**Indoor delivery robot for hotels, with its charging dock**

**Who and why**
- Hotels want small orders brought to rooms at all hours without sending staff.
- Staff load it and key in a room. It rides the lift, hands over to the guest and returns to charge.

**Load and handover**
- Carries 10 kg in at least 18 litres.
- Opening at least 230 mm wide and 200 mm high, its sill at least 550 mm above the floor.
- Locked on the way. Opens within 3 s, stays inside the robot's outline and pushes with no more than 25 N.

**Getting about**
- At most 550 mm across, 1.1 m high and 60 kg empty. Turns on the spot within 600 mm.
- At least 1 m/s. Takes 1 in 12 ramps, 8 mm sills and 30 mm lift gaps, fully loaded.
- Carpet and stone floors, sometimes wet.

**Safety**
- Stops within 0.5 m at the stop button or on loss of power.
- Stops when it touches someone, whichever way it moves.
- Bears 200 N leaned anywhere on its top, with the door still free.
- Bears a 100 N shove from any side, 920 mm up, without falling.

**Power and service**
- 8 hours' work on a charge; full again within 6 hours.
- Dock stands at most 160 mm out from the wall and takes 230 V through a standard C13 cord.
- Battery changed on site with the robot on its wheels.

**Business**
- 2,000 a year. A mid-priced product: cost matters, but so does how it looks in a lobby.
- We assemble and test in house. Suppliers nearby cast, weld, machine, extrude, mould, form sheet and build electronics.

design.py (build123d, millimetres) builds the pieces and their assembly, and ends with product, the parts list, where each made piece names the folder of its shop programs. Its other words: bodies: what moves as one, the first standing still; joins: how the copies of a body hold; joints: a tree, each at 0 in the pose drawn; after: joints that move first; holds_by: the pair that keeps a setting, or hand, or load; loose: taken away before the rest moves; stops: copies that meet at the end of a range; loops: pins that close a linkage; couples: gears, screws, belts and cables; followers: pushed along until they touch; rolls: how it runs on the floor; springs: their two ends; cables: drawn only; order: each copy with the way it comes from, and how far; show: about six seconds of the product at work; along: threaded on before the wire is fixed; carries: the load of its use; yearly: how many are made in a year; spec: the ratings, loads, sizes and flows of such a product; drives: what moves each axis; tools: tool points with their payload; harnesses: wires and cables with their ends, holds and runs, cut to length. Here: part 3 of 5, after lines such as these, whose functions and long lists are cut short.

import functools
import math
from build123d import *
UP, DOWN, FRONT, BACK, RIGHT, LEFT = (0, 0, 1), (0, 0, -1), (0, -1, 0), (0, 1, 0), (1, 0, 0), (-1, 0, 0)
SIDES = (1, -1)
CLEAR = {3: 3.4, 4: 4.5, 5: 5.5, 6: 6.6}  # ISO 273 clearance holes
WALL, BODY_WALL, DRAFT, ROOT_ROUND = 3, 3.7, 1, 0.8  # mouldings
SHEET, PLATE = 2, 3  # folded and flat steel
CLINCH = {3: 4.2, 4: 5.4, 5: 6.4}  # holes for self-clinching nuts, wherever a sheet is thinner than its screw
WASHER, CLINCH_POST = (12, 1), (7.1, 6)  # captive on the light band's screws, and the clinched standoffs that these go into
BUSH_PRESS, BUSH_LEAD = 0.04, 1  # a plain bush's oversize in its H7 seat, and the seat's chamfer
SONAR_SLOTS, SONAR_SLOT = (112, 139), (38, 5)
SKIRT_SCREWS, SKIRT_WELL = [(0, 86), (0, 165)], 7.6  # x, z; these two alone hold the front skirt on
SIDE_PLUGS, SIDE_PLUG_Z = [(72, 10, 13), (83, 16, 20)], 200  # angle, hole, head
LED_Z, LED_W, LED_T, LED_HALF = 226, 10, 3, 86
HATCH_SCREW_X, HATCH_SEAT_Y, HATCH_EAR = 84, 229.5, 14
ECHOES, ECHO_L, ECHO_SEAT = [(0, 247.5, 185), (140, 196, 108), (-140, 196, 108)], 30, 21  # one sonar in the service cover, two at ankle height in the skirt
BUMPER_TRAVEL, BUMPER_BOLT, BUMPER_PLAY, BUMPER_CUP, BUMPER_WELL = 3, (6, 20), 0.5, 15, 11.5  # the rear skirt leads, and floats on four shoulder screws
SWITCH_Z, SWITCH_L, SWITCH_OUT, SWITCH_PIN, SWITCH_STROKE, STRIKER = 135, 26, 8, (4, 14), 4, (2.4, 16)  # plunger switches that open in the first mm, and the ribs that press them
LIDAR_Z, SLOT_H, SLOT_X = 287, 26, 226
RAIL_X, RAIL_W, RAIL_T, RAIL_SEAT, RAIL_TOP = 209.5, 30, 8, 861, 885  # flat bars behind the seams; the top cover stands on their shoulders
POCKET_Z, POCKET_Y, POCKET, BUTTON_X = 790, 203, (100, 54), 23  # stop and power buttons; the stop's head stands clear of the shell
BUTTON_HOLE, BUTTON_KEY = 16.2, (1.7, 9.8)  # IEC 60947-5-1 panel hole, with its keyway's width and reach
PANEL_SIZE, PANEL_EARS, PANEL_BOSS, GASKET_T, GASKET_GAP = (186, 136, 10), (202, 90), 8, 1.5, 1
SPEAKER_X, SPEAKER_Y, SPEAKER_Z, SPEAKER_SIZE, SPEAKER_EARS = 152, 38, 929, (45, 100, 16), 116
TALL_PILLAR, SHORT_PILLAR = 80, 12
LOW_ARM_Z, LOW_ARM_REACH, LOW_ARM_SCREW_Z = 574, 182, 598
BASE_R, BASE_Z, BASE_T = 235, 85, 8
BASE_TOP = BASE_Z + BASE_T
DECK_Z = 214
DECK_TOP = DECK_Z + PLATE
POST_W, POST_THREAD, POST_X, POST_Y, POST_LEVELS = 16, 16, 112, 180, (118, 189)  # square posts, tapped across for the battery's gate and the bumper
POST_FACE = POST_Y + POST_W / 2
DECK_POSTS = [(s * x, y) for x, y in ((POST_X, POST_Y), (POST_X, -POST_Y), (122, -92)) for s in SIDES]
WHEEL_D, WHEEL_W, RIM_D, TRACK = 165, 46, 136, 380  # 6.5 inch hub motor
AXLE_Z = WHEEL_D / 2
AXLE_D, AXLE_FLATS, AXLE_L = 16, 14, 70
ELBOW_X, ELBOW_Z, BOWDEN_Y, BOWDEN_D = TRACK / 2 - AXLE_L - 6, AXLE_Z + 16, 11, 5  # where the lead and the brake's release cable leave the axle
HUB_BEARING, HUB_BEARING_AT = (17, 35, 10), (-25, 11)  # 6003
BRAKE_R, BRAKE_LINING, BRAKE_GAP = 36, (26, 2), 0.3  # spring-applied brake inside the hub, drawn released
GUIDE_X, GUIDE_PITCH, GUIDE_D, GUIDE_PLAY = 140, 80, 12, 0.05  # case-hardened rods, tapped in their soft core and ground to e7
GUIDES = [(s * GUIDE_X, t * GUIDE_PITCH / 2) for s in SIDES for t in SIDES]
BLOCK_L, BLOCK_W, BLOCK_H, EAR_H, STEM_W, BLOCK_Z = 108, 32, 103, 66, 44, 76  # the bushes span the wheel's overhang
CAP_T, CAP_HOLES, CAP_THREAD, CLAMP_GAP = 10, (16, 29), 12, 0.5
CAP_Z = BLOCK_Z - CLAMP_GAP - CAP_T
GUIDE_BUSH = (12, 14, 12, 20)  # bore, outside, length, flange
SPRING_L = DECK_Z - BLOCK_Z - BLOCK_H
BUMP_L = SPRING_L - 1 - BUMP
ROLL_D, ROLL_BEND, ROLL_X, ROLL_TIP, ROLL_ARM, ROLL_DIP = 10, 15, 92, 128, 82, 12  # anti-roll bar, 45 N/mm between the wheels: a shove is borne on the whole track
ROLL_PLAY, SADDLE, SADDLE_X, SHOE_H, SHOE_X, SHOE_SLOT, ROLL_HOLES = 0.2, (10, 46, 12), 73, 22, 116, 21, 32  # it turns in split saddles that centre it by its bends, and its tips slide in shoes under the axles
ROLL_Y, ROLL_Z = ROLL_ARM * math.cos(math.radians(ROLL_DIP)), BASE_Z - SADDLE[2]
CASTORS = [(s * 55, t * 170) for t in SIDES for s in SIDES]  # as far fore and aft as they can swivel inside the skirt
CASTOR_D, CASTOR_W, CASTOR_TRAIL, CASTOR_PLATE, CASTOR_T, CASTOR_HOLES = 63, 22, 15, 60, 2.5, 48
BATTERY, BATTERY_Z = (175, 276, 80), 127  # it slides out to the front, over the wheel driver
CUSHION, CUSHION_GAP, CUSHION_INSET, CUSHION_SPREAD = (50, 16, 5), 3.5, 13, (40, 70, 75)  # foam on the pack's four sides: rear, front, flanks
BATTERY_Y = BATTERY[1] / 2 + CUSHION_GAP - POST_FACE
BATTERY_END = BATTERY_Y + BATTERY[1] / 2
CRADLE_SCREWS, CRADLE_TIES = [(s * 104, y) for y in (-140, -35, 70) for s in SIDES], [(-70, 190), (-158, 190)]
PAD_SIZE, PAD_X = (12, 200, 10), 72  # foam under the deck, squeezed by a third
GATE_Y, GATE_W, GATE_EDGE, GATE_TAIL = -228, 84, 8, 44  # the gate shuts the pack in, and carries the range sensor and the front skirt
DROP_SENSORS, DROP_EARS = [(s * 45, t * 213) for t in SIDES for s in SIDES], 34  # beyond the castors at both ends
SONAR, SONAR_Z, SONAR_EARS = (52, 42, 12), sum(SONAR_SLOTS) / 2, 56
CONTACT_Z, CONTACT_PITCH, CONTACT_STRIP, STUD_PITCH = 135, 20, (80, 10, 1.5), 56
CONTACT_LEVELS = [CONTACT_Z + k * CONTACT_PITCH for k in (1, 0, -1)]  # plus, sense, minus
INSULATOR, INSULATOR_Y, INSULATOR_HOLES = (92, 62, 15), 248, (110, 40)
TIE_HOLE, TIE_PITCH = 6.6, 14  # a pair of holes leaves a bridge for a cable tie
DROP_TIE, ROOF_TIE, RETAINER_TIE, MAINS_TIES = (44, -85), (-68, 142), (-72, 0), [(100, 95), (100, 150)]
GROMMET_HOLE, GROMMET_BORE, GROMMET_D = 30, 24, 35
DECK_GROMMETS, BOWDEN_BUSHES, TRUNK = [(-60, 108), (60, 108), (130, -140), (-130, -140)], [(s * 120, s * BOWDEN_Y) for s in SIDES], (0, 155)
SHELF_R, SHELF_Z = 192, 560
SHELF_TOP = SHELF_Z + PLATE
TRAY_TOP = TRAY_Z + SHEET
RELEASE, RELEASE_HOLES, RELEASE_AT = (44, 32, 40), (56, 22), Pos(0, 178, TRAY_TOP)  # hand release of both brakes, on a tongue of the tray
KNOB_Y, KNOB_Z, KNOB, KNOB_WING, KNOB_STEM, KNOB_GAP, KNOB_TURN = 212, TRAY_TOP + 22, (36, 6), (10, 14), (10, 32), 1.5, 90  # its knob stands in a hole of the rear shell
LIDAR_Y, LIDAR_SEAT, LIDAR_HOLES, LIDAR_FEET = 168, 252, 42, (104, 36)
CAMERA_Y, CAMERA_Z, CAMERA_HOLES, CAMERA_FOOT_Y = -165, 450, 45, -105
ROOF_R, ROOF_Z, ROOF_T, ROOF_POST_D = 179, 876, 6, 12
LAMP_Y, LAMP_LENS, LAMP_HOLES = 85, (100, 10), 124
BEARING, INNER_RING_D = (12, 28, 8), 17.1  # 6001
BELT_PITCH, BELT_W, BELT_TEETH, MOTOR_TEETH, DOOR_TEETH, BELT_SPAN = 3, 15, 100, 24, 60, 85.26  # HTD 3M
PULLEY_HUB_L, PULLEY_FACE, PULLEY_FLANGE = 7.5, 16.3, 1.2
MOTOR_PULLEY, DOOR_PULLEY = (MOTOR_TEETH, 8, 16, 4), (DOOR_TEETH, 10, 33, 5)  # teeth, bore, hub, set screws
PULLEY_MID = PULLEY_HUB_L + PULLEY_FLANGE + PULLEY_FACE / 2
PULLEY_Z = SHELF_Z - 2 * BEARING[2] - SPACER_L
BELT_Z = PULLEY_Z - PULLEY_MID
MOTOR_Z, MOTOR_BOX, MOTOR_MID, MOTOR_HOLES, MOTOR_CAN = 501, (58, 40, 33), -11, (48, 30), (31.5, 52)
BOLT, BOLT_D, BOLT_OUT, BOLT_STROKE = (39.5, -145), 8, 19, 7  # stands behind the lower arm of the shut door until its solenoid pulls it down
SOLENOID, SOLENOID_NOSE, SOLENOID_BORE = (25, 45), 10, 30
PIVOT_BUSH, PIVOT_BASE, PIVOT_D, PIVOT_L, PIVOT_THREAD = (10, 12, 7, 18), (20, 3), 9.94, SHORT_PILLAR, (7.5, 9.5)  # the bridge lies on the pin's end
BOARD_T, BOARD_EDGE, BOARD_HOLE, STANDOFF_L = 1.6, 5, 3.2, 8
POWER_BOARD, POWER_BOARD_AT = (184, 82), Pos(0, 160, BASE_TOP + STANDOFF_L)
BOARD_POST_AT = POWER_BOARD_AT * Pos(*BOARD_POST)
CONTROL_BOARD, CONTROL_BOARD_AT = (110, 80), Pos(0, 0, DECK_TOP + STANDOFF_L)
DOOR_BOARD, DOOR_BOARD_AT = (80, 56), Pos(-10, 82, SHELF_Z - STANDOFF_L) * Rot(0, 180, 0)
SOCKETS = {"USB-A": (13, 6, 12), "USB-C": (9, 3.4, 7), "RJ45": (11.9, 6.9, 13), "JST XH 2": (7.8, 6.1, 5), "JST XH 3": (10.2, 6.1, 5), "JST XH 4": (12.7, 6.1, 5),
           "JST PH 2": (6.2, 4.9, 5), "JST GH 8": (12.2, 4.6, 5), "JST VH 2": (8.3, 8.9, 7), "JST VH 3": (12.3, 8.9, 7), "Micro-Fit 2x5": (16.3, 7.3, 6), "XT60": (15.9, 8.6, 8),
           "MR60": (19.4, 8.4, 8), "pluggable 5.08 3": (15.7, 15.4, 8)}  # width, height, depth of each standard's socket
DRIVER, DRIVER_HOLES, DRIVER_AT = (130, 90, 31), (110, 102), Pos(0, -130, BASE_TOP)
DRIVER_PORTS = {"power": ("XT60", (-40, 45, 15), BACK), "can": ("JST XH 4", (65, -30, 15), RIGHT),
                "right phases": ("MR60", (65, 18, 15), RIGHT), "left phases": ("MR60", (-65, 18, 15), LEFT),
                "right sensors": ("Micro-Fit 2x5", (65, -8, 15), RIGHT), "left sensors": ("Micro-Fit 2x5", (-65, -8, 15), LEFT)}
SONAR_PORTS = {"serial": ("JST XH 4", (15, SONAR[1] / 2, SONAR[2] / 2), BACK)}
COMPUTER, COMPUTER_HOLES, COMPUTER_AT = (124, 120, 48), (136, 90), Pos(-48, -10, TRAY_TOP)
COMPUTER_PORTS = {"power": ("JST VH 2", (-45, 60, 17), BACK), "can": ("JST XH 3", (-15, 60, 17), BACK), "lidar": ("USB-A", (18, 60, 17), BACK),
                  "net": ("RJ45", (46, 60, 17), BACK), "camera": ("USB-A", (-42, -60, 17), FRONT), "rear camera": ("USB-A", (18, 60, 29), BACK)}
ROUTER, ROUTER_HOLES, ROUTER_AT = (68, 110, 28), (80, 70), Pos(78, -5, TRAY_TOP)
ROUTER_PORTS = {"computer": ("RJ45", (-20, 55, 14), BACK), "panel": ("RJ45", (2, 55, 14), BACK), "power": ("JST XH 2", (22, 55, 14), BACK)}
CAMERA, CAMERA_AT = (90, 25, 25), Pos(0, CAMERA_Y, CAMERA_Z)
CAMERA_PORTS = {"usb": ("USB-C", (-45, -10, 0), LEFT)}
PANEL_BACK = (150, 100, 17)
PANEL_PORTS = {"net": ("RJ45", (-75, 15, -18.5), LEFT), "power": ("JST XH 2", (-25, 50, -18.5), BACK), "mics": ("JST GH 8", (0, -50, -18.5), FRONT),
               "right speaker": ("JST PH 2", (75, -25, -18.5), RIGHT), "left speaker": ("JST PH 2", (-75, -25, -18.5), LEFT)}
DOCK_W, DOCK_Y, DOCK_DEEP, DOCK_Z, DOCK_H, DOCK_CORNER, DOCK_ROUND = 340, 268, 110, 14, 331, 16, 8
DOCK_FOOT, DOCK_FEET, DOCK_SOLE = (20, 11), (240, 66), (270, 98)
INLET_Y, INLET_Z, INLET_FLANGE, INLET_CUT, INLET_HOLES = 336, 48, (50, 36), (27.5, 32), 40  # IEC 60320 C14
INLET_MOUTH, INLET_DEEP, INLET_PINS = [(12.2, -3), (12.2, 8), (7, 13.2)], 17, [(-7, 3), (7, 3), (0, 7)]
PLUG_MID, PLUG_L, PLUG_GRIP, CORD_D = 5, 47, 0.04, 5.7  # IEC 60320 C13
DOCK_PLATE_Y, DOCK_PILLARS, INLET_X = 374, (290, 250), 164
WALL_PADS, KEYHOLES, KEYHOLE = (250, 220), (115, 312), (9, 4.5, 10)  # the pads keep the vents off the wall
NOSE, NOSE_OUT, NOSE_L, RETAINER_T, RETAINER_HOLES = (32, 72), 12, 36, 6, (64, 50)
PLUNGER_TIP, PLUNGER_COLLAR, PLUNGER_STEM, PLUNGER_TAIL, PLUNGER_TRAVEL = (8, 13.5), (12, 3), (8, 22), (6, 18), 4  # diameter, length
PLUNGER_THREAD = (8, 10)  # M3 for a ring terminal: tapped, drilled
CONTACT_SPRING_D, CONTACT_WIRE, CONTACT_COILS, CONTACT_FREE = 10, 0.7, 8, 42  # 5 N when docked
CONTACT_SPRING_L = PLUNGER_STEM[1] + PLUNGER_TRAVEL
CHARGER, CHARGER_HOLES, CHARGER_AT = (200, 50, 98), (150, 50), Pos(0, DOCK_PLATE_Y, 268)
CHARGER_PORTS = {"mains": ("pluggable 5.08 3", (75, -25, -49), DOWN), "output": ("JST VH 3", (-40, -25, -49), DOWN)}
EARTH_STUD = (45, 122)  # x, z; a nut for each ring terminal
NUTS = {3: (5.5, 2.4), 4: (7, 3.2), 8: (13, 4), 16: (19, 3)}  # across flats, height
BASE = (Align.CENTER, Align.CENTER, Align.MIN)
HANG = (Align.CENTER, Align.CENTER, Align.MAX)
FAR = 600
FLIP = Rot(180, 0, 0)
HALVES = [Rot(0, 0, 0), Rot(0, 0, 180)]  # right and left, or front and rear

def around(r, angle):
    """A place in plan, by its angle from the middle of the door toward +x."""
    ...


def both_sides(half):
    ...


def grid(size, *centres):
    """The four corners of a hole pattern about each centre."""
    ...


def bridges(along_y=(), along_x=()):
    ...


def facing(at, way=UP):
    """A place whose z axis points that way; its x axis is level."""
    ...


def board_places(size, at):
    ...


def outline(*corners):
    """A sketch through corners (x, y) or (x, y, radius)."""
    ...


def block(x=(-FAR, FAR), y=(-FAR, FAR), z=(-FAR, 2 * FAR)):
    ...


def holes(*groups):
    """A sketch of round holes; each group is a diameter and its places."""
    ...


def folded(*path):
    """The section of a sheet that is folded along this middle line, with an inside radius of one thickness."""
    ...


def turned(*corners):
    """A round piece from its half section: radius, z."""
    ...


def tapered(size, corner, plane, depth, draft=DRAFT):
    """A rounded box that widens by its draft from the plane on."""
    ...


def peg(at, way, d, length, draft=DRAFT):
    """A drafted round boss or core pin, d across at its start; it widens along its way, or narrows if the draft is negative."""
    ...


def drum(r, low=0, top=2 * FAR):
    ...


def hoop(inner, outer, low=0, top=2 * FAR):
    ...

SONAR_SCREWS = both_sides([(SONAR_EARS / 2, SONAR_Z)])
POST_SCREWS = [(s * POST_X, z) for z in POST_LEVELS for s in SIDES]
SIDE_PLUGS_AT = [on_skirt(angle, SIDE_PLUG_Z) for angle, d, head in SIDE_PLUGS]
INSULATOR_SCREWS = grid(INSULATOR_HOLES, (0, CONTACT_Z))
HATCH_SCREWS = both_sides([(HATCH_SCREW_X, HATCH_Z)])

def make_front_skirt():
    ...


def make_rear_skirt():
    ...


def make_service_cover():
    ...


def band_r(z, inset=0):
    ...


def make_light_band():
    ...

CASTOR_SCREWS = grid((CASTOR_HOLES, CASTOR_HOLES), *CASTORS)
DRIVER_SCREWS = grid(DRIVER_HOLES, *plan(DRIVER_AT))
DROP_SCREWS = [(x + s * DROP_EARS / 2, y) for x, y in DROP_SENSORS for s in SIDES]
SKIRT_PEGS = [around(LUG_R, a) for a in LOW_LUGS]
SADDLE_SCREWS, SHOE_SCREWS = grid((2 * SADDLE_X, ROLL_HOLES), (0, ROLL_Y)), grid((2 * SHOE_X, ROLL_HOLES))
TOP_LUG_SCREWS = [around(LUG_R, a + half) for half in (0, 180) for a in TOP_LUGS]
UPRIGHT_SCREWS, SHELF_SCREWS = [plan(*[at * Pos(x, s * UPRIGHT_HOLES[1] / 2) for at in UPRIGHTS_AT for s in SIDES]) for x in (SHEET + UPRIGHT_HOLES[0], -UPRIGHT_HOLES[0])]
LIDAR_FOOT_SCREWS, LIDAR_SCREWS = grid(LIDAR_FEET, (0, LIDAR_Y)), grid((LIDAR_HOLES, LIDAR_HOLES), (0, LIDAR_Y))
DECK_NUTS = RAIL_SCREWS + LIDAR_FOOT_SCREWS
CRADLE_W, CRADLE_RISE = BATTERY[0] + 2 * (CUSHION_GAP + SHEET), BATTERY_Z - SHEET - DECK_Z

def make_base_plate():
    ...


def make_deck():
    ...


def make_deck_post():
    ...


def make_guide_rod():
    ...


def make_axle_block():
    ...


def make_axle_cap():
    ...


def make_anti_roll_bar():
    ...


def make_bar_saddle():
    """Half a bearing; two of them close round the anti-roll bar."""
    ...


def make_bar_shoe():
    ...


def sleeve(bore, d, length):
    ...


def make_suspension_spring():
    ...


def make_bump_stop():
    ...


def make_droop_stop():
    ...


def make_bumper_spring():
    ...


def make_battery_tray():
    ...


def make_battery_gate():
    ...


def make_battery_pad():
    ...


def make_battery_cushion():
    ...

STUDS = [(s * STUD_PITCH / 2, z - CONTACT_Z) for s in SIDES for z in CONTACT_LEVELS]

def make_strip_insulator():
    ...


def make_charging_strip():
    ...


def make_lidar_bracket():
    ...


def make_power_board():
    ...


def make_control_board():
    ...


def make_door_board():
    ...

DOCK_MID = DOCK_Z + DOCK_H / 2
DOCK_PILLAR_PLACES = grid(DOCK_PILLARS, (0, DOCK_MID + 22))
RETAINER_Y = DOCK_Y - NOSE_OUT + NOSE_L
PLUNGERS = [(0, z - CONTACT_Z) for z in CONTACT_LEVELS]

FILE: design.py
def make_dock_back_plate():
    half, tab = INLET_X - 2 * SHEET - 1, INLET_FLANGE[1] / 2 + 5
    with BuildPart() as plate:
        with BuildSketch(Plane.XZ):
            with Locations((0, DOCK_MID)):
                RectangleRounded(2 * half, DOCK_H - 2 * WALL - 4, 6)
            with Locations((-40, 60), (0, 185)), GridLocations(14, 0, 10, 1):  # vents
                SlotOverall(40, 4, rotation=90, mode=Mode.SUBTRACT)
            with Locations(*both_sides([KEYHOLES])):  # for two screws in the wall
                Circle(KEYHOLE[0] / 2, mode=Mode.SUBTRACT)
                with Locations((0, KEYHOLE[2] / 2)):
                    SlotCenterToCenter(KEYHOLE[2], KEYHOLE[1], rotation=90, mode=Mode.SUBTRACT)
            add(holes((CLEAR[4], DOCK_PILLAR_PLACES + grid(CHARGER_HOLES, (0, CHARGER_AT.position.Z))), (4, [EARTH_STUD]), bridges(MAINS_TIES)), mode=Mode.SUBTRACT)
        extrude(amount=-SHEET)
        with BuildSketch(Plane.YZ):  # sole under the housing
            add(folded((SHEET / 2, DOCK_Z + 10), (SHEET / 2, DOCK_FOOT[1] + SHEET / 2), (-DOCK_SOLE[1], DOCK_FOOT[1] + SHEET / 2)))
        extrude(amount=DOCK_SOLE[0] / 2, both=True)
        with BuildSketch(Plane.XY.offset(INLET_Z)):  # tab for the mains inlet
            add(folded((half - 10, SHEET / 2), (INLET_X - SHEET / 2, SHEET / 2), (INLET_X - SHEET / 2, INLET_Y - DOCK_PLATE_Y - INLET_FLANGE[0] / 2 - 4)))
        extrude(amount=tab, both=True)
        with BuildSketch(Plane(facing((INLET_X, INLET_Y - DOCK_PLATE_Y, INLET_Z), RIGHT))):
            RectangleRounded(*INLET_CUT, 2)
            add(holes((CLINCH[3], both_sides([(INLET_HOLES / 2, 0)]))))
        extrude(amount=-SHEET, mode=Mode.SUBTRACT)
    return plate.part


def nose_body(inset=0, past=0):
    return tapered([v - 2 * inset for v in NOSE], 8 - inset, Plane.XY.offset(-inset), inset - NOSE_OUT - 2 * WALL - past)


def make_contact_guide():
    with BuildPart() as guide:
        add(nose_body())
        with BuildSketch(Plane.XY.offset(-NOSE_OUT - WALL)):
            RectangleRounded(NOSE[0] + 12, NOSE[1] + 12, 8)
        extrude(amount=-WALL)
        add(nose_body(WALL, 1), mode=Mode.SUBTRACT)
        add([peg((x, y, -NOSE_L), UP, PLUNGER_COLLAR[0] + 5, NOSE_L - 2, 0.6) for x, y in PLUNGERS])
        add([peg((x, y, -WALL), DOWN, PLUNGER_COLLAR[0] + 0.4, NOSE_L, 0.6) for x, y in PLUNGERS], mode=Mode.SUBTRACT)
        with Locations(*PLUNGERS):
            Hole(PLUNGER_TIP[0] / 2 + 0.15)
    return guide.part


def make_spring_retainer():
    with BuildPart() as retainer:
        with BuildSketch():
            RectangleRounded(RETAINER_HOLES[0] + 12, RETAINER_HOLES[1] + 14, 4)
            RectangleRounded(10 - RETAINER_TIE[0], TIE_PITCH + 18, 4, align=(Align.MAX, Align.CENTER))  # the wires are tied far enough off to flex
            add(holes((PLUNGER_TAIL[0] + 0.3, PLUNGERS), (CLEAR[3], grid(RETAINER_HOLES)), bridges(along_x=[RETAINER_TIE])), mode=Mode.SUBTRACT)
        extrude(amount=RETAINER_T)
    return retainer.part


def make_contact_plunger():
    with BuildPart() as plunger:
        z = 0
        for d, length in (PLUNGER_TIP, PLUNGER_COLLAR, PLUNGER_STEM, PLUNGER_TAIL):
            with Locations((0, 0, z)):
                Cylinder(d / 2, length, align=BASE)
            z += length
        ends = plunger.edges().filter_by(GeomType.CIRCLE).sort_by(Axis.Z)
        chamfer([ends[0], ends[-1]], 0.5)
        with Locations((0, 0, z)):
            CounterBoreHole(1.25, 1.5, *PLUNGER_THREAD)  # M3
    return plunger.part


def make_contact_spring():
    return sleeve(CONTACT_SPRING_D - 2 * CONTACT_WIRE, CONTACT_SPRING_D, CONTACT_SPRING_L)


# ---------------------------------------------------------------- bought drive parts


def make_hub_stator():
    """Axle and 27-slot stator. z is the axle, outward; -y is down."""
    with BuildPart() as stator:
        add(turned((0, -AXLE_L), (AXLE_D / 2, -AXLE_L), (AXLE_D / 2, -32), (HUB_BEARING[0] / 2, -32), (HUB_BEARING[0] / 2, -15), (11, -15), (11, -2), (38, -2), (38, -12),
                   (58, -12), (58, 12), (38, 12), (38, 2), (11, 2), (11, 11), (HUB_BEARING[0] / 2, 11), (HUB_BEARING[0] / 2, 21), (0, 21)))
        with BuildSketch():
            with PolarLocations(52, 27):
                SlotOverall(16, 4)
        extrude(amount=12, both=True, mode=Mode.SUBTRACT)
        add([block(y=(s * AXLE_FLATS / 2, s * AXLE_D), z=(-AXLE_L, -32)) for s in SIDES], mode=Mode.SUBTRACT)
        with Locations((BOWDEN_Y / 2, 5, -AXLE_L)):  # the lead and the release cable leave by an elbow
            Box(12 + BOWDEN_Y, 22, 12, align=HANG)
    return stator.part


def make_hub_brake():
    """Coil, springs and armature, fixed to the stator's web; drawn as one ring"""
    face = BRAKE_LINING[1] + BRAKE_GAP - 17
    return turned((11, face), (BRAKE_R, face), (BRAKE_R, -2), (11, -2))


def make_hub_rotor():
    seat, rim, side = HUB_BEARING[1] / 2, RIM_D / 2, WHEEL_W / 2
    with BuildPart() as rotor:
        add(turned((0, 24), (24, 24), (30, 20), (rim - 7, 20), (rim - 5, side), (rim, side), (rim, -side), (rim - 5, -side), (rim - 7, -20), (30, -20), (22, -27), (14, -27), (14, -25),
                   (seat, -25), (seat, -15), (22, -15), (24, -17), (rim - 6, -17), (rim - 6, 17), (24, 17), (22, 11), (seat, 11), (seat, 21), (14, 21), (14, 22), (0, 22)))
        with PolarLocations(rim - 7.5, 30):  # magnets
            Box(3.4, 10, 24)
        add(hoop(BRAKE_LINING[0], BRAKE_R, -17, BRAKE_LINING[1] - 17))
        with Locations((0, 0, 20)), PolarLocations(rim - 14, 6):
            Cylinder(3.5, 2, align=BASE)
    return rotor.part


def make_hub_tyre():
    r, side = WHEEL_D / 2, WHEEL_W / 2
    with BuildPart() as tyre:
        with BuildSketch(Plane.XZ):
            add(outline((RIM_D / 2, -side), (r, -side, 9), (r, side, 9), (RIM_D / 2, side)))
            with Locations((r, -7), (r, 7)):
                Rectangle(4, 2.5, mode=Mode.SUBTRACT)
        revolve(axis=Axis.Z)
    return tyre.part


def make_castor_plate():
    with BuildPart() as plate:
        with BuildSketch():
            RectangleRounded(CASTOR_PLATE, CASTOR_PLATE, 5)
            add(holes((CLEAR[5], grid((CASTOR_HOLES, CASTOR_HOLES)))), mode=Mode.SUBTRACT)
        extrude(amount=-CASTOR_T)
        add(turned((0, -2), (14.4, -2), (18.4, -5.6), (4, -5.6), (4, -12.2), (5.8, -12.2), (3.6, -14), (0, -14)))  # upper race and king pin
    return plate.part


CASTOR_AXLE = facing((0, -CASTOR_TRAIL, CASTOR_D / 2 - BASE_Z), RIGHT)


def make_castor_fork():
    leg = CASTOR_W / 2 + 3.5
    with BuildPart() as fork:
        with BuildSketch(Plane.XZ):
            add(folded(*both_sides([(leg, -BASE_Z), (leg, -11)])))
        extrude(amount=CASTOR_D, both=True)
        with BuildSketch(Plane.YZ):
            add(outline((20, -10), (20, -18), (4 - CASTOR_TRAIL, -62, 6), (-10 - CASTOR_TRAIL, -62, 6), (-20, -10)))
        extrude(amount=CASTOR_D, both=True, mode=Mode.INTERSECT)
        with Locations((0, 0, -10)):  # lower race
            Cone(20, 18.4, 4.3, align=BASE)
            Cylinder(4.1, 12, mode=Mode.SUBTRACT)
        with Locations(CASTOR_AXLE):
            Cylinder(3, 2 * leg)
            with Locations((0, 0, leg + 2), (0, 0, -leg - 2)):
                Cylinder(5, 4)
    return fork.part


def make_castor_wheel():
    half = [(3.1, CASTOR_W / 2 + 2.3), (7, CASTOR_W / 2 + 2.3), (8, 5), (21, 5), (23, CASTOR_W / 2), (CASTOR_D / 2, CASTOR_W / 2, 4)]
    return turned(*half, *[(r, -z, *rest) for r, z, *rest in half[::-1]])


def flanged_bush(bore, d, length, flange):
    r = (d + BUSH_PRESS) / 2
    return turned((bore / 2, 1), (flange / 2, 1), (flange / 2, 0), (r, 0), (r, 1.8 - length), (r - 0.4, 1 - length), (bore / 2, 1 - length))


MOTOR_SCREWS = grid(MOTOR_HOLES, (MOTOR_MID, 0))
MOTOR_TAIL = MOTOR_MID - MOTOR_BOX[0] / 2 - MOTOR_CAN[1]


def make_door_motor():
    with BuildPart() as motor:
        with BuildSketch():
            with Locations((MOTOR_MID, 0)):
                RectangleRounded(*MOTOR_BOX[:2], 3)
        extrude(amount=-MOTOR_BOX[2])
        Cylinder(6.5, 1, align=BASE)
        Hole(4.05)
        with Locations(*MOTOR_SCREWS):
            Hole(4 / 2, 6)
        with Locations(facing((MOTOR_TAIL, 0, -MOTOR_BOX[2] / 2), RIGHT)):
            Cylinder(MOTOR_CAN[0] / 2, MOTOR_CAN[1], align=BASE)
            Cylinder(6, 2.4, align=HANG)
            with Locations((10, 0), (-10, 0)):  # solder tags
                Box(0.5, 2.8, 5, align=HANG)
    return motor.part


def make_door_motor_shaft():
    with BuildPart() as shaft:
        add(turned((0, -MOTOR_BOX[2]), (4, -MOTOR_BOX[2]), (4, 24.6), (3.6, 25), (0, 25)))
        add(block(x=(3, FAR), z=(3, FAR)), mode=Mode.SUBTRACT)
    return shaft.part


def pitch_r(teeth):
    return teeth * BELT_PITCH / (2 * math.pi)


def pulley(teeth, bore, hub, set_screw):
    """A flanged HTD 3M pulley, with set screw holes along x and y."""
    r = pitch_r(teeth) - 0.38
    with BuildPart() as wheel:
        with BuildSketch(Plane.XY.offset(PULLEY_MID)):
            Circle(r)
            with PolarLocations(r - 0.25, teeth):
                Circle(1.05, mode=Mode.SUBTRACT)
        extrude(amount=PULLEY_FACE / 2, both=True)
        with Locations(*[(0, 0, PULLEY_MID + s * (PULLEY_FACE + PULLEY_FLANGE) / 2) for s in SIDES]):
            Cylinder(r + 2, PULLEY_FLANGE)
        Cylinder(hub / 2, PULLEY_HUB_L, align=BASE)
        Hole(bore / 2)
        add([peg((0, 0, PULLEY_HUB_L / 2), way, set_screw, hub, 0) for way in (RIGHT, BACK)], mode=Mode.SUBTRACT)
    return wheel.part


def make_door_pulley():
    """A disc spring and a nut clamp its toothed ring on the hub, so that it slips when the door is forced; drawn as one"""
    top = PULLEY_MID + PULLEY_FACE / 2 + PULLEY_FLANGE
    with BuildPart() as wheel:
        add(pulley(*DOOR_PULLEY))
        with Locations((0, 0, top)):
            Cone(20, 12, 2, align=BASE)
        with BuildSketch(Plane.XY.offset(top + 2)):
            RegularPolygon(13.5, 6, major_radius=False)
        extrude(amount=5)
        Hole(DOOR_PULLEY[1] / 2)
    return wheel.part


def make_bolt_solenoid():
    (d, length), bore = SOLENOID, BOLT_D / 2 + 0.05
    return turned((0, -length), (d / 2, -length, 1), (d / 2, 0), (8, 0), (8, SOLENOID_NOSE), (bore, SOLENOID_NOSE), (bore, -SOLENOID_BORE), (0, -SOLENOID_BORE))


def make_door_bolt():
    low = BOLT_STROKE - SOLENOID_BORE
    return turned((0, low), (BOLT_D / 2, low), (BOLT_D / 2, BOLT_OUT, 1), (0, BOLT_OUT))


def make_door_belt():
    """Round the motor's pulley at x = -BELT_SPAN and the door's at the origin; teeth are drawn on the free runs"""
    lean = math.degrees(math.asin((pitch_r(DOOR_TEETH) - pitch_r(MOTOR_TEETH)) / BELT_SPAN))
    with BuildPart() as belt:
        with BuildSketch():
            for grow, mode in ((0.8, Mode.ADD), (-0.38, Mode.SUBTRACT)):
                small, large = pitch_r(MOTOR_TEETH) + grow, pitch_r(DOOR_TEETH) + grow
                a, b = Vector(around(small, -lean)) - (BELT_SPAN, 0), Vector(around(large, -lean))
                with BuildLine():
                    Line(a, b)
                    ThreePointArc(b, (large, 0), (b.X, -b.Y))
                    Line((b.X, -b.Y), (a.X, -a.Y))
                    ThreePointArc((a.X, -a.Y), (-BELT_SPAN - small, 0), a)
                make_face(mode=mode)
            teeth = [a + (b - a).normalized() * BELT_PITCH * k for k in range(3, int(BELT_SPAN / BELT_PITCH) - 3)]
            with Locations(*[(p.X, s * p.Y) for p in teeth for s in SIDES]):
                Circle(1)
        extrude(amount=BELT_W / 2, both=True)
    return belt.part


def grommet(panel):
    flange, groove = GROMMET_D / 2, GROMMET_HOLE / 2
    return turned((GROMMET_BORE / 2, -2.2, 1), (flange, -2.2, 1), (flange, 0), (groove, 0), (groove, panel), (flange, panel), (flange, panel + 2.2, 1), (GROMMET_BORE / 2, panel + 2.2, 1))


def make_brake_release():
    with BuildPart() as case:
        add(flanged_case(RELEASE, RELEASE_HOLES, {}))
        with Locations(facing((0, RELEASE[1] / 2, KNOB_Z - TRAY_TOP), BACK)):
            Hole(KNOB_STEM[0] / 2 + 0.05, RELEASE_AT.position.Y + RELEASE[1] / 2 + KNOB_STEM[1] - KNOB_Y)
    return case.part

def make_release_knob():
    with BuildPart() as knob:
        with BuildSketch():
            SlotOverall(KNOB[0] - 2, KNOB_WING[0], rotation=90)
        extrude(amount=KNOB[1] + KNOB_WING[1])
        fillet(knob.faces().sort_by(Axis.Z)[-1].edges(), 3)
        Cylinder(KNOB[0] / 2, KNOB[1], align=BASE)
        Cylinder(KNOB_STEM[0] / 2, KNOB_STEM[1], align=HANG)
    return knob.part


# ---------------------------------------------------------------- bought electrics


def sockets(ports):
    pins = {"XT60": [peg((s * 3.6, 0, -0.5), DOWN, 4.3, 10, 0) for s in SIDES]}
    return [facing(at, out) * (block(*[(-v / 2, v / 2) for v in SOCKETS[plug][:2]], (-SOCKETS[plug][2], 1)) - pins.get(plug, [])) for plug, at, out in ports.values()]


def flanged_case(size, hole_pitch, ports):
    """A metal case on a 2 mm foot with four M4 holes."""
    with BuildPart() as case:
        with BuildSketch():
            RectangleRounded(*size[:2], 4)
        extrude(amount=size[2])
        with BuildSketch():
            RectangleRounded(hole_pitch[0] + 10, hole_pitch[1] + 10, 3)
            add(holes((CLEAR[4], grid(hole_pitch))), mode=Mode.SUBTRACT)
        extrude(amount=SHEET)
        if ports:
            add(sockets(ports), mode=Mode.SUBTRACT)
    return case.part


def make_computer():
    with BuildPart() as computer:
        add(flanged_case(COMPUTER, COMPUTER_HOLES, COMPUTER_PORTS))
        with Locations((0, 0, COMPUTER[2])):
            with GridLocations(8, 0, 14, 1):  # cooling fins
                Box(5, COMPUTER[1], 12, align=HANG, mode=Mode.SUBTRACT)
            Box(60, 60, 15, align=BASE)  # fan
            Cylinder(28, 15, align=BASE, mode=Mode.SUBTRACT)
            Cylinder(12, 14, align=BASE)
            with Locations((0, 0, 8)), PolarLocations(18, 7):
                Box(17, 12, 1, rotation=(35, 0, 0))
            with Locations((0, 0, 15)), GridLocations(6, 0, 9, 1):  # finger guard
                Box(1.5, 60, 1.5, align=BASE)
    return computer.part


def make_router():
    with BuildPart() as router:
        add(flanged_case(ROUTER, ROUTER_HOLES, ROUTER_PORTS))
        with Locations((0, 12 - ROUTER[1] / 2, ROUTER[2])), GridLocations(22, 0, 3, 1):  # aerials: 4G, Wi-Fi, lift radio
            add(turned((0, 0), (5, 0), (5, 24), (3.5, 105, 3), (0, 105)))
    return router.part


def make_battery():
    with BuildPart() as pack:
        Box(*BATTERY, align=BASE)
        fillet(pack.edges(), 5)
    return pack.part


def make_lidar():
    beam = LIDAR_Z - LIDAR_SEAT
    with BuildPart() as lidar:
        with BuildSketch():
            RectangleRounded(LIDAR_HOLES + 10, LIDAR_HOLES + 10, 5)
            add(holes((CLEAR[3], grid((LIDAR_HOLES, LIDAR_HOLES)))), mode=Mode.SUBTRACT)
        extrude(amount=4)
        add(turned((0, 0), (25, 0), (25, beam - 11), (23, beam - 11), (23, beam - 9), (24, beam - 9), (22, beam + 10, 3), (0, beam + 10)))
    return lidar.part


def make_depth_camera():
    with BuildPart() as camera:
        with BuildSketch(Plane.XZ):
            RectangleRounded(CAMERA[0], CAMERA[2], 8)
        extrude(amount=CAMERA[1])
        with Locations(*[facing((x, -CAMERA[1], 0), FRONT) for x in (-30, -12, 16, 30)]):
            Hole(4.5, 1)
        with Locations(*[facing((s * CAMERA_HOLES / 2, 0, 0), BACK) for s in SIDES]):
            Hole(3 / 2, 5)
        add(sockets(CAMERA_PORTS), mode=Mode.SUBTRACT)
    return camera.part


def make_touch_panel():
    with BuildPart() as panel:
        with BuildSketch(Plane.XY.offset(-PANEL_SIZE[2])):
            RectangleRounded(*PANEL_SIZE[:2], 4)
        extrude(amount=PANEL_SIZE[2] - GASKET_GAP)
        with BuildSketch(Plane.XY.offset(-PANEL_SIZE[2])):
            with GridLocations(0, PANEL_EARS[1], 1, 2):
                SlotCenterToCenter(PANEL_EARS[0], 10)
            add(holes((CLEAR[3], grid(PANEL_EARS))), mode=Mode.SUBTRACT)
        extrude(amount=PANEL_SIZE[2] - PANEL_BOSS)
        with Locations((0, 0, -PANEL_SIZE[2])):
            Box(*PANEL_BACK, align=HANG)
        add(sockets(PANEL_PORTS), mode=Mode.SUBTRACT)
    return panel.part


def eared_box(size, ears, low=0):
    """A small plastic case with two 3 mm screw ears along y, which seat on z = 0."""
    with BuildPart() as case:
        with BuildSketch(Plane.XY.offset(low)):
            RectangleRounded(*size[:2], 3)
        extrude(amount=size[2])
        with BuildSketch():
            SlotCenterToCenter(ears, 9, rotation=90)
            add(holes((CLEAR[3], [(0, s * ears / 2) for s in SIDES])), mode=Mode.SUBTRACT)
        extrude(amount=WALL)
    return case.part


def make_speaker():
    with BuildPart() as speaker:
        add(eared_box(SPEAKER_SIZE, SPEAKER_EARS, -7))
        with BuildSketch(Plane.XY.offset(-7)):
            SlotOverall(SPEAKER_SIZE[1] - 14, SPEAKER_SIZE[0] - 10, rotation=90)
        extrude(amount=2, mode=Mode.SUBTRACT)
    return speaker.part


def make_range_sensor():
    with BuildPart() as sensor:
        add(eared_box(SONAR, SONAR_EARS))
        with Locations(*[(z - SONAR_Z, 0, SONAR[2]) for z in SONAR_SLOTS]):
            Cylinder(8, 5, align=BASE)
        add(sockets(SONAR_PORTS), mode=Mode.SUBTRACT)
    return sensor.part


def make_bumper_switch():
    bore = SWITCH_PIN[0] / 2 + 0.05
    return turned((0, -SWITCH_L), (8 / 2, -SWITCH_L), (8 / 2, 0), (bore, 0), (bore, -SWITCH_PIN[1]), (0, -SWITCH_PIN[1]))


def make_switch_plunger():
    (d, length), tip = SWITCH_PIN, SWITCH_STROKE
    return turned((0, tip - length), (d / 2, tip - length), (d / 2, tip, 0.5), (0, tip))


def make_bin_lamp():
    with BuildPart() as lamp:
        add(eared_box((LAMP_LENS[1] + 8, LAMP_LENS[0] + 10, 7), LAMP_HOLES))
        with BuildSketch():
            RectangleRounded(*LAMP_LENS[::-1], 2)
        extrude(amount=-ROOF_T)
    return lamp.part


def make_led_strip():
    with BuildPart() as strip:
        with BuildSketch(Plane.XZ.rotated((0, 0, -90 - LED_HALF))):
            add(outline(*[(band_r(z, BODY_WALL + t), z) for z, t in ((LED_Z, 0), (LED_Z + LED_W, 0), (LED_Z + LED_W, LED_T), (LED_Z, LED_T))]))
        revolve(axis=Axis.Z, revolution_arc=2 * LED_HALF)
    return strip.part


BUTTON_DEEP, BUTTON_TAB = 28, 6


def panel_button(*head):
    """A 16 mm panel button with its contact block and solder tabs."""
    with BuildPart() as button:
        add(turned((0, -BUTTON_DEEP), (7, -BUTTON_DEEP), (7, -10), (8, -10), (8, 0), *head))  # the block is drawn round
        Box(BUTTON_KEY[0] - 0.2, BUTTON_KEY[1] - 0.2, WALL - 0.5, align=(Align.CENTER, Align.MAX, Align.MAX))  # key against turning
        with Locations((0, 0, -BUTTON_DEEP)), GridLocations(7, 7, 2, 2):
            Box(2.8, 0.5, BUTTON_TAB, align=HANG)
    return button.part


def make_charger():
    with BuildPart() as charger:
        Box(*CHARGER, align=(Align.CENTER, Align.MAX, Align.CENTER))
        with Locations((0, -CHARGER[1], 0)), GridLocations(10, 0, 18, 1):
            Box(5, 10, CHARGER[2], mode=Mode.SUBTRACT)
        with Locations(*[facing((x, 0, z), BACK) for x, z in grid(CHARGER_HOLES)]):
            Hole(4 / 2, 7)
        add(sockets(CHARGER_PORTS), mode=Mode.SUBTRACT)
    return charger.part


INLET_TABS = {"L": (-8, -3), "N": (8, -3), "PE": (0, 9)}


def make_mains_inlet():
    with BuildPart() as inlet:
        with BuildSketch():
            RectangleRounded(*INLET_FLANGE, 8)
        extrude(amount=WALL)
        with Locations((0, 0, WALL)), GridLocations(INLET_HOLES, 0, 2, 1):
            CounterSinkHole(CLEAR[3] / 2, 3.36, counter_sink_angle=90)  # ISO 10642 M3
        with BuildSketch():
            RectangleRounded(INLET_CUT[0] - 0.4, INLET_CUT[1] - 0.4, 2)
        extrude(amount=-24)
        with BuildSketch(Plane.XY.offset(WALL)):
            add(outline(*both_sides(INLET_MOUTH)))
        extrude(amount=-INLET_DEEP, mode=Mode.SUBTRACT)
        with Locations(*[(x, y, WALL - INLET_DEEP) for x, y in INLET_PINS]):
            Box(2, 4, 13, align=BASE)
        with Locations((0, -10, WALL)):  # fuse drawer
            Box(22, 8, 1, align=BASE)
        with Locations(*[(x, y, -24) for x, y in INLET_TABS.values()]):
            Box(0.8, 4.8, 8, align=HANG)
    return inlet.part


def make_mains_plug():
    boot = PLUG_L - 15
    with BuildPart() as plug:
        with BuildSketch(Plane.XY.offset(WALL)):
            add(outline(*both_sides(INLET_MOUTH)))
            offset(amount=-0.3)
        extrude(amount=-INLET_DEEP)
        with Locations(*[(x, y, WALL - INLET_DEEP) for x, y in INLET_PINS]):
            Box(2 - PLUG_GRIP, 4, 14, align=BASE, mode=Mode.SUBTRACT)
        for z, size in ((WALL, (25, 17)), (boot - 12, (25, 17)), (boot, (14, 13))):
            with BuildSketch(Plane((0, PLUG_MID, z))):
                RectangleRounded(*size, 3)
        loft(ruled=True)
        with Locations((0, PLUG_MID, boot)):
            Cone(5.5, 4, PLUG_L - boot, align=BASE)
    return plug.part


# ---------------------------------------------------------------- fasteners

CAP_HEADS = {4: (7, 4, 3), 5: (8.5, 5, 4), 6: (10, 6, 5)}  # ISO 4762: diameter, height, key
BUTTON_HEADS = {3: (5.7, 1.65, 2), 4: (7.6, 2.2, 2.5), 5: (9.5, 2.75, 3), 6: (10.5, 3.3, 4)}  # ISO 7380
PAN_HEADS = {2.2: (4.2, 1.8, 1.5), 2.9: (5.5, 2.4, 2)}


@functools.cache
def screw(name):
    """A screw by its standard's name; the head bears on z = 0."""
    kind, size = name.split()
    d, length = map(float, size.lstrip("M").split("x"))
    shank = [(0, -length), (0.4 * d, -length), (d / 2, 0.1 * d - length)]
    if kind == "ISO10642":
        top, key, head = 0, 2, [(d / 2, -0.62 * d), (1.12 * d, 0)]
    elif kind == "ISO4026":
        top, key, head = 0, d / 2, [(d / 2, 0)]
    else:
        across, top, key = {"ISO4762": CAP_HEADS, "ISO7380": BUTTON_HEADS, "TAPPING": PAN_HEADS}[kind][d]
        crown = [(across / 2, 0.9 * top), (0.45 * across, top)] if kind == "ISO4762" else [(across / 2, 0.2 * top), (0.4 * across, 0.7 * top), (0.25 * across, top)]
        head = [(d / 2, 0), (across / 2, 0), *crown]
    if kind == "TAPPING":
        shank = [(0, -length), (0.1 * d, -length), (d / 2, 0.8 * d - length)]
    with BuildPart() as piece:
        add(turned(*shank, *head, (0, top)))
        with BuildSketch(Plane.XY.offset(top)):
            RegularPolygon(key / 2, 6, major_radius=False)
        extrude(amount=-0.4 * d, mode=Mode.SUBTRACT)
    return piece.part


def washer_screw(length):
    """An M4 button head with a captive washer, which bears on z = 0."""
    with BuildPart() as piece:
        Cylinder(WASHER[0] / 2, WASHER[1], align=BASE)
        add(Pos(0, 0, WASHER[1]) * screw(f"ISO7380 M4x{length}"))
    return piece.part


def make_guide_bolt():
    """DIN 6921 M5 x 16"""
    with BuildPart() as piece:
        add(turned((0, -16), (2, -16), (2.5, -15.5), (2.5, 0), (5.9, 0), (5.9, 1), (3.9, 1.8), (0, 1.8)))
        with BuildSketch():
            RegularPolygon(4, 6, major_radius=False)
        extrude(amount=5.4)
    return piece.part


def make_bumper_bolt():
    """ISO 7379 shoulder screw; the shoulder seats on z = 0."""
    r, length = BUMPER_BOLT[0] / 2, BUMPER_BOLT[1]
    with BuildPart() as piece:
        add(turned((0, -9.5), (2, -9.5), (2.5, -9), (2.5, -2.4), (1.9, -2.4), (1.9, 0), (r, 0), (r, length), (5, length), (5, length + 4.1), (4.6, length + 4.5), (0, length + 4.5)))
        with BuildSketch(Plane.XY.offset(length + 4.5)):
            RegularPolygon(1.5, 6, major_radius=False)
        extrude(amount=-2.4, mode=Mode.SUBTRACT)
    return piece.part


def hole_plug(d, head):
    """Four barbed fingers under a flat head, which seats on z = 0."""
    r = d / 2 - 0.05
    with BuildPart() as plug:
        add(turned((r - 1, -9), (r - 0.5, -9), (r + 0.45, -WALL - 0.6), (r, -WALL - 0.15), (r, 0), (head / 2, 0), (head / 2, 1.5, 1), (0, 1.5), (0, 0), (r - 1, 0)))
        with Locations((0, 0, -0.8)), PolarLocations(r, 4):
            Box(r, 1.5, 9, align=HANG, mode=Mode.SUBTRACT)
    return plug.part


def nut(d):
    flats, height = NUTS[d]
    with BuildPart() as piece:
        with BuildSketch():
            RegularPolygon(flats / 2, 6, major_radius=False)
            Circle(d / 2, mode=Mode.SUBTRACT)
        extrude(amount=height)
    return piece.part


def clinch_nut(d):
    body, height = {3: (6.3, 1.5), 4: (7.9, 2), 5: (8.7, 2)}[d]
    return turned((d / 2, -0.9), (CLINCH[d] / 2, -0.9), (CLINCH[d] / 2, 0), (body / 2, 0), (body / 2, height), (d / 2, height))


def standoff(d, length, stud):
    with BuildPart() as piece:
        with BuildSketch():
            RegularPolygon(NUTS[d][0] / 2, 6, major_radius=False)
        extrude(amount=length)
        Cylinder(d / 2, stud, align=HANG)
        with Locations((0, 0, length)):
            Hole(d / 2, 2 * d)
    return piece.part


# ---------------------------------------------------------------- places


def level(places, z, way=UP):
    return [facing((x, y, z), way) for x, y in places]


def upright_wall(places, y, way):
    return [facing((x, y, z), way) for x, z in places]


def set_screws(at, shaft, flat, length):
    """A pulley's two set screws: one on the shaft's flat, one on its round."""
    return [at * facing((shaft / 2 - flat + length, 0, PULLEY_HUB_L / 2), RIGHT), at * facing((0, shaft / 2 + length, PULLEY_HUB_L / 2), BACK)]


def placed(shape, places):
    return [place * shape for place in places]


BLOCKS_AT = [half * Pos(GUIDE_X, 0, BLOCK_Z) for half in HALVES]
WHEELS_AT = [half * facing((TRACK / 2, 0, AXLE_Z), RIGHT) for half in HALVES]
CASTORS_AT = level(CASTORS, BASE_Z)
ROLL_AT = Pos(0, ROLL_Y, ROLL_Z)
CUSHION_Z = BATTERY_Z + CUSHION_INSET
CUSHIONS_AT = [*[facing((x, y, CUSHION_Z), LEFT if x > 0 else RIGHT) for x, y in grid((CRADLE_W - 2 * SHEET, 2 * CUSHION_SPREAD[2]), (0, BATTERY_Y))],
               *upright_wall(both_sides([(CUSHION_SPREAD[0], CUSHION_Z)]), BATTERY_END + CUSHION_GAP, FRONT),
               *[at * Rot(0, 0, 90) for at in upright_wall(both_sides([(CUSHION_SPREAD[1], BATTERY_Z + BATTERY[2] / 2)]), -POST_FACE, BACK)]]
RAIL_BRACKETS_AT = [half * at for half in HALVES for at in (Pos(RAIL_X, 0, DECK_TOP), Pos(RAIL_X - RAIL_T, 0, SHELF_TOP) * HALVES[1])]
ECHOES_AT = [facing(at, BACK) for at in ECHOES]
SWITCHES_AT = upright_wall(both_sides([(POST_X, SWITCH_Z)]), POST_FACE + SWITCH_OUT, BACK)
BOLT_AT = Pos(*BOLT, SHELF_Z)
INSULATOR_AT = facing((0, INSULATOR_Y, CONTACT_Z), BACK)
SONAR_AT = facing((0, GATE_Y, SONAR_Z), FRONT) * Rot(0, 0, 90)
MOTOR_AT = Pos(-BELT_SPAN, 0, MOTOR_Z)
MOTOR_TURN = Rot(0, 0, -45)  # both set screws face the hanger's open end
MOTOR_PULLEY_AT, DOOR_PULLEY_AT = Pos(-BELT_SPAN, 0, BELT_Z - PULLEY_MID) * MOTOR_TURN, Pos(0, 0, PULLEY_Z) * FLIP
BEARINGS_AT = [Pos(0, 0, SHELF_Z - k * BEARING[2]) for k in (2, 1)]
STOP_AT, POWER_AT = upright_wall(both_sides([(BUTTON_X, POCKET_Z)]), POCKET_Y, BACK)
SPEAKERS_AT = level(both_sides([(SPEAKER_X, SPEAKER_Y)]), SPEAKER_Z, DOWN)
INLET_AT = facing((INLET_X, INLET_Y, INLET_Z), RIGHT)
DOCK_PILLARS_AT = upright_wall(DOCK_PILLAR_PLACES, DOCK_PLATE_Y - TALL_PILLAR, BACK)
DOCK_FEET_AT = level(grid(DOCK_FEET, (0, DOCK_PLATE_Y - DOCK_SOLE[1] / 2)), DOCK_FOOT[1]) + upright_wall(grid(WALL_PADS, (0, DOCK_MID - 20)), DOCK_PLATE_Y + SHEET, FRONT)
TIP_Y = INSULATOR_Y + CONTACT_STRIP[2]
RING_Y = INSULATOR_Y - WALL - NUTS[3][1]  # each ring terminal lies between two nuts, not on plastic
COLLAR_Y = RETAINER_Y - CONTACT_SPRING_L
TAIL_Y = COLLAR_Y + PLUNGER_STEM[1] + PLUNGER_TAIL[1]
BOARD_SEATS = [*board_places(POWER_BOARD, POWER_BOARD_AT), *board_places(CONTROL_BOARD, CONTROL_BOARD_AT), *board_places(DOOR_BOARD, DOOR_BOARD_AT), BOARD_POST_AT]
END_SENSOR_TOP, END_SENSOR_L = LOW_ARM_Z - 1.2, 30

if __name__ == "__main__":
    assembly = Compound(children=[
        Pos(0, 0, BASE_Z) * make_base_plate(),  # Base plate-1
        *placed(make_castor_plate(), CASTORS_AT),  # Castor plate
        *placed(make_castor_fork(), CASTORS_AT),  # Castor fork
        *placed(make_castor_wheel(), [c * CASTOR_AXLE for c in CASTORS_AT]),  # Castor wheel
        *placed(screw("ISO7380 M5x8"), level(CASTOR_SCREWS, BASE_Z - CASTOR_T, DOWN)),  # Castor screw
        *placed(screw("ISO4762 M4x6"), level(SKIRT_PEGS, BASE_Z, DOWN)),  # Skirt peg
        Pos(0, 0, DECK_Z) * make_battery_tray(),  # Battery tray-1
        *placed(clinch_nut(4), level(CRADLE_SCREWS, DECK_TOP)),  # Battery nut
        *placed(screw("ISO7380 M4x8"), level(CRADLE_SCREWS, DECK_Z - SHEET, DOWN)),  # Battery screw
        *placed(make_battery_pad(), level(both_sides([(PAD_X, BATTERY_Y)]), DECK_Z, DOWN)),  # Battery pad
        *placed(make_battery_cushion(), CUSHIONS_AT),  # Battery cushion
        Pos(0, BATTERY_Y, BATTERY_Z) * make_battery(),  # Battery-1
        Pos(0, -POST_FACE, 0) * make_battery_gate(),  # Battery gate-1
        *placed(clinch_nut(4), upright_wall(SKIRT_SCREWS, GATE_Y + SHEET, BACK)),  # Gate nut
        *placed(screw("ISO7380 M5x12"), upright_wall(POST_SCREWS, -POST_FACE - SHEET, FRONT)),  # Gate screw
        *placed(make_deck_post(), level(DECK_POSTS, BASE_TOP)),  # Deck post
        *placed(make_guide_rod(), level(GUIDES, BASE_TOP)),  # Guide rod
        *placed(screw("ISO4762 M6x20"), level(DECK_POSTS, BASE_Z, DOWN)),  # Base screw
        *placed(make_guide_bolt(), level(GUIDES, BASE_Z, DOWN) + level(GUIDES, DECK_TOP)),  # Guide bolt
        *placed(make_droop_stop(), level(GUIDES, BASE_TOP)),  # Droop stop
        *placed(make_axle_block(), BLOCKS_AT),  # Axle block
        *placed(flanged_bush(*GUIDE_BUSH), [p for g in GUIDES for p in (facing((*g, BLOCK_Z + BLOCK_H)), facing((*g, BLOCK_Z + BLOCK_H - EAR_H), DOWN))]),  # Guide bush
        *placed(make_hub_stator(), WHEELS_AT),  # Hub stator
        *placed(make_hub_brake(), WHEELS_AT),  # Hub brake
        *placed(sleeve(*HUB_BEARING), [w * Pos(0, 0, z) for w in WHEELS_AT for z in HUB_BEARING_AT]),  # Hub bearing
        *placed(make_hub_rotor(), WHEELS_AT),  # Hub rotor
        *placed(make_hub_tyre(), WHEELS_AT),  # Tyre
        *placed(make_axle_cap(), [b * Pos(0, 0, -CLAMP_GAP - CAP_T) for b in BLOCKS_AT]),  # Axle cap
        *placed(screw("ISO4762 M5x20"), [b * p for b in BLOCKS_AT for p in level(grid(CAP_HOLES), -CLAMP_GAP - CAP_T, DOWN)]),  # Cap screw
        *placed(make_bump_stop(), level(GUIDES, DECK_Z - BUMP_L)),  # Bump stop
        *placed(make_suspension_spring(), level(GUIDES, DECK_Z - SPRING_L)),  # Suspension spring
        ROLL_AT * Rot(ROLL_DIP, 0, 0) * make_anti_roll_bar(),  # Anti-roll bar-1
        *placed(make_bar_saddle(), [ROLL_AT * Pos(s * SADDLE_X, 0) * turn for turn in (Rot(0, 0, 0), FLIP) for s in SIDES]),  # Bar saddle
        *placed(make_bar_shoe(), level(both_sides([(SHOE_X, 0)]), CAP_Z)),  # Bar shoe
        *placed(screw("ISO4762 M4x30"), level(SADDLE_SCREWS, ROLL_Z - SADDLE[2], DOWN) + level(SHOE_SCREWS, CAP_Z - SHOE_H, DOWN)),  # Bar screw
        DRIVER_AT * flanged_case(DRIVER, DRIVER_HOLES, DRIVER_PORTS),  # Wheel driver-1
        *placed(screw("ISO7380 M4x8"), level(DRIVER_SCREWS, BASE_TOP + SHEET)),  # Driver screw
        *placed(standoff(3, STANDOFF_L, 6), [p * Pos(0, 0, -STANDOFF_L) for p in BOARD_SEATS]),  # Board standoff
        POWER_BOARD_AT * make_power_board(),  # Power board-1
        CONTROL_BOARD_AT * make_control_board(),  # Control board-1
        DOOR_BOARD_AT * make_door_board(),  # Door board-1
        *placed(screw("ISO7380 M3x6"), [p * Pos(0, 0, BOARD_T) for p in BOARD_SEATS]),  # Board screw
        *placed(eared_box((18, 24, 14), DROP_EARS), [p * Rot(0, 0, 90) for p in level(DROP_SENSORS, BASE_TOP)]),  # Drop sensor
        *placed(screw("ISO7380 M3x8"), level(DROP_SCREWS, BASE_TOP + WALL)),  # Drop sensor screw
        Pos(0, 0, DECK_Z) * make_deck(),  # Deck-1
        *placed(clinch_nut(4), level(DECK_NUTS, DECK_Z, DOWN)),  # Deck nut
        *placed(clinch_nut(5), level(UPRIGHT_SCREWS, DECK_Z, DOWN)),  # Frame nut
        *placed(sleeve(4, *CLINCH_POST), level(TOP_LUG_SCREWS, DECK_Z)),  # Band standoff
        *placed(screw("ISO4762 M6x16"), level(DECK_POSTS, DECK_TOP)),  # Deck screw
        *placed(grommet(PLATE), level(DECK_GROMMETS, DECK_Z) + level([TRUNK], SHELF_Z)),  # Grommet
        *placed(flanged_bush(*PIVOT_BUSH), level(BOWDEN_BUSHES, DECK_TOP)),  # Cable bush
        Pos(*TRUNK, ROOF_Z) * grommet(ROOF_T),  # Roof grommet-1
        Pos(0, LIDAR_Y, DECK_TOP) * make_lidar_bracket(),  # Lidar bracket-1
        *placed(screw("ISO7380 M4x8"), level(LIDAR_FOOT_SCREWS, DECK_TOP + SHEET)),  # Lidar bracket screw
        *placed(clinch_nut(3), level(LIDAR_SCREWS, LIDAR_SEAT - SHEET, DOWN)),  # Lidar nut
        Pos(0, LIDAR_Y, LIDAR_SEAT) * make_lidar(),  # Lidar-1
        *placed(screw("ISO7380 M3x8"), level(LIDAR_SCREWS, LIDAR_SEAT + 4)),  # Lidar screw
        Pos() * make_front_skirt(),  # Front skirt-1
        SIDE_PLUGS_AT[0] * hole_plug(*SIDE_PLUGS[0][1:]),  # Small skirt plug-1
        SIDE_PLUGS_AT[1] * hole_plug(*SIDE_PLUGS[1][1:]),  # Large skirt plug-1
        SONAR_AT * make_range_sensor(),  # Range sensor-1
        *placed(clinch_nut(3), upright_wall(SONAR_SCREWS, GATE_Y + SHEET, BACK)),  # Range sensor nut
        *placed(screw("ISO7380 M3x8"), upright_wall(SONAR_SCREWS, GATE_Y - WALL, FRONT)),  # Range sensor screw
        Pos() * make_rear_skirt(),  # Rear skirt-1
        *placed(make_bumper_spring(), upright_wall(POST_SCREWS, POST_FACE, BACK)),  # Bumper spring
        *placed(make_bumper_bolt(), upright_wall(POST_SCREWS, POST_FACE, BACK)),  # Bumper bolt
        *placed(make_bumper_switch(), SWITCHES_AT),  # Bumper switch
        *placed(make_switch_plunger(), SWITCHES_AT),  # Switch plunger
        *placed(nut(8), [at * Pos(0, 0, -SWITCH_OUT) for at in SWITCHES_AT]),  # Switch nut
        Pos() * make_service_cover(),  # Service cover-1
        *placed(screw("ISO7380 M4x10"), upright_wall(HATCH_SCREWS, HATCH_SEAT_Y + WALL, BACK)),  # Service screw
        *placed(turned((0, -ECHO_L), (8, -ECHO_L), (8, 0), (10, 0), (10, 2, 1), (0, 2)), ECHOES_AT),  # Rear sonar
        INSULATOR_AT * make_strip_insulator(),  # Strip insulator-1
        *placed(make_charging_strip(), upright_wall([(0, z) for z in CONTACT_LEVELS], INSULATOR_Y, BACK)),  # Charging strip
        *placed(drum(3 / 2, 0, 12), upright_wall([(x, CONTACT_Z + z) for x, z in STUDS], TIP_Y, FRONT)),  # Strip stud
        *placed(nut(3), upright_wall([(x, CONTACT_Z + z) for x, z in STUDS], INSULATOR_Y - WALL, FRONT)),  # Strip nut
        *placed(nut(3), upright_wall([(-STUD_PITCH / 2, z) for z in CONTACT_LEVELS], RING_Y, FRONT)),  # Terminal nut
        *placed(screw("TAPPING 2.9x9.5"), upright_wall(INSULATOR_SCREWS, INSULATOR_Y - INSULATOR[2] - WALL, FRONT)),  # Insulator screw
        *placed(make_light_band(), HALVES),  # Light band
        *placed(make_led_strip(), HALVES),  # LED strip
        *placed(washer_screw(10), level(TOP_LUG_SCREWS, DECK_TOP + 2 * WALL)),  # Band screw
        *placed(screw("ISO4762 M4x8"), upright_wall(SKIRT_SCREWS, GATE_Y - WALL, FRONT)),  # Skirt screw
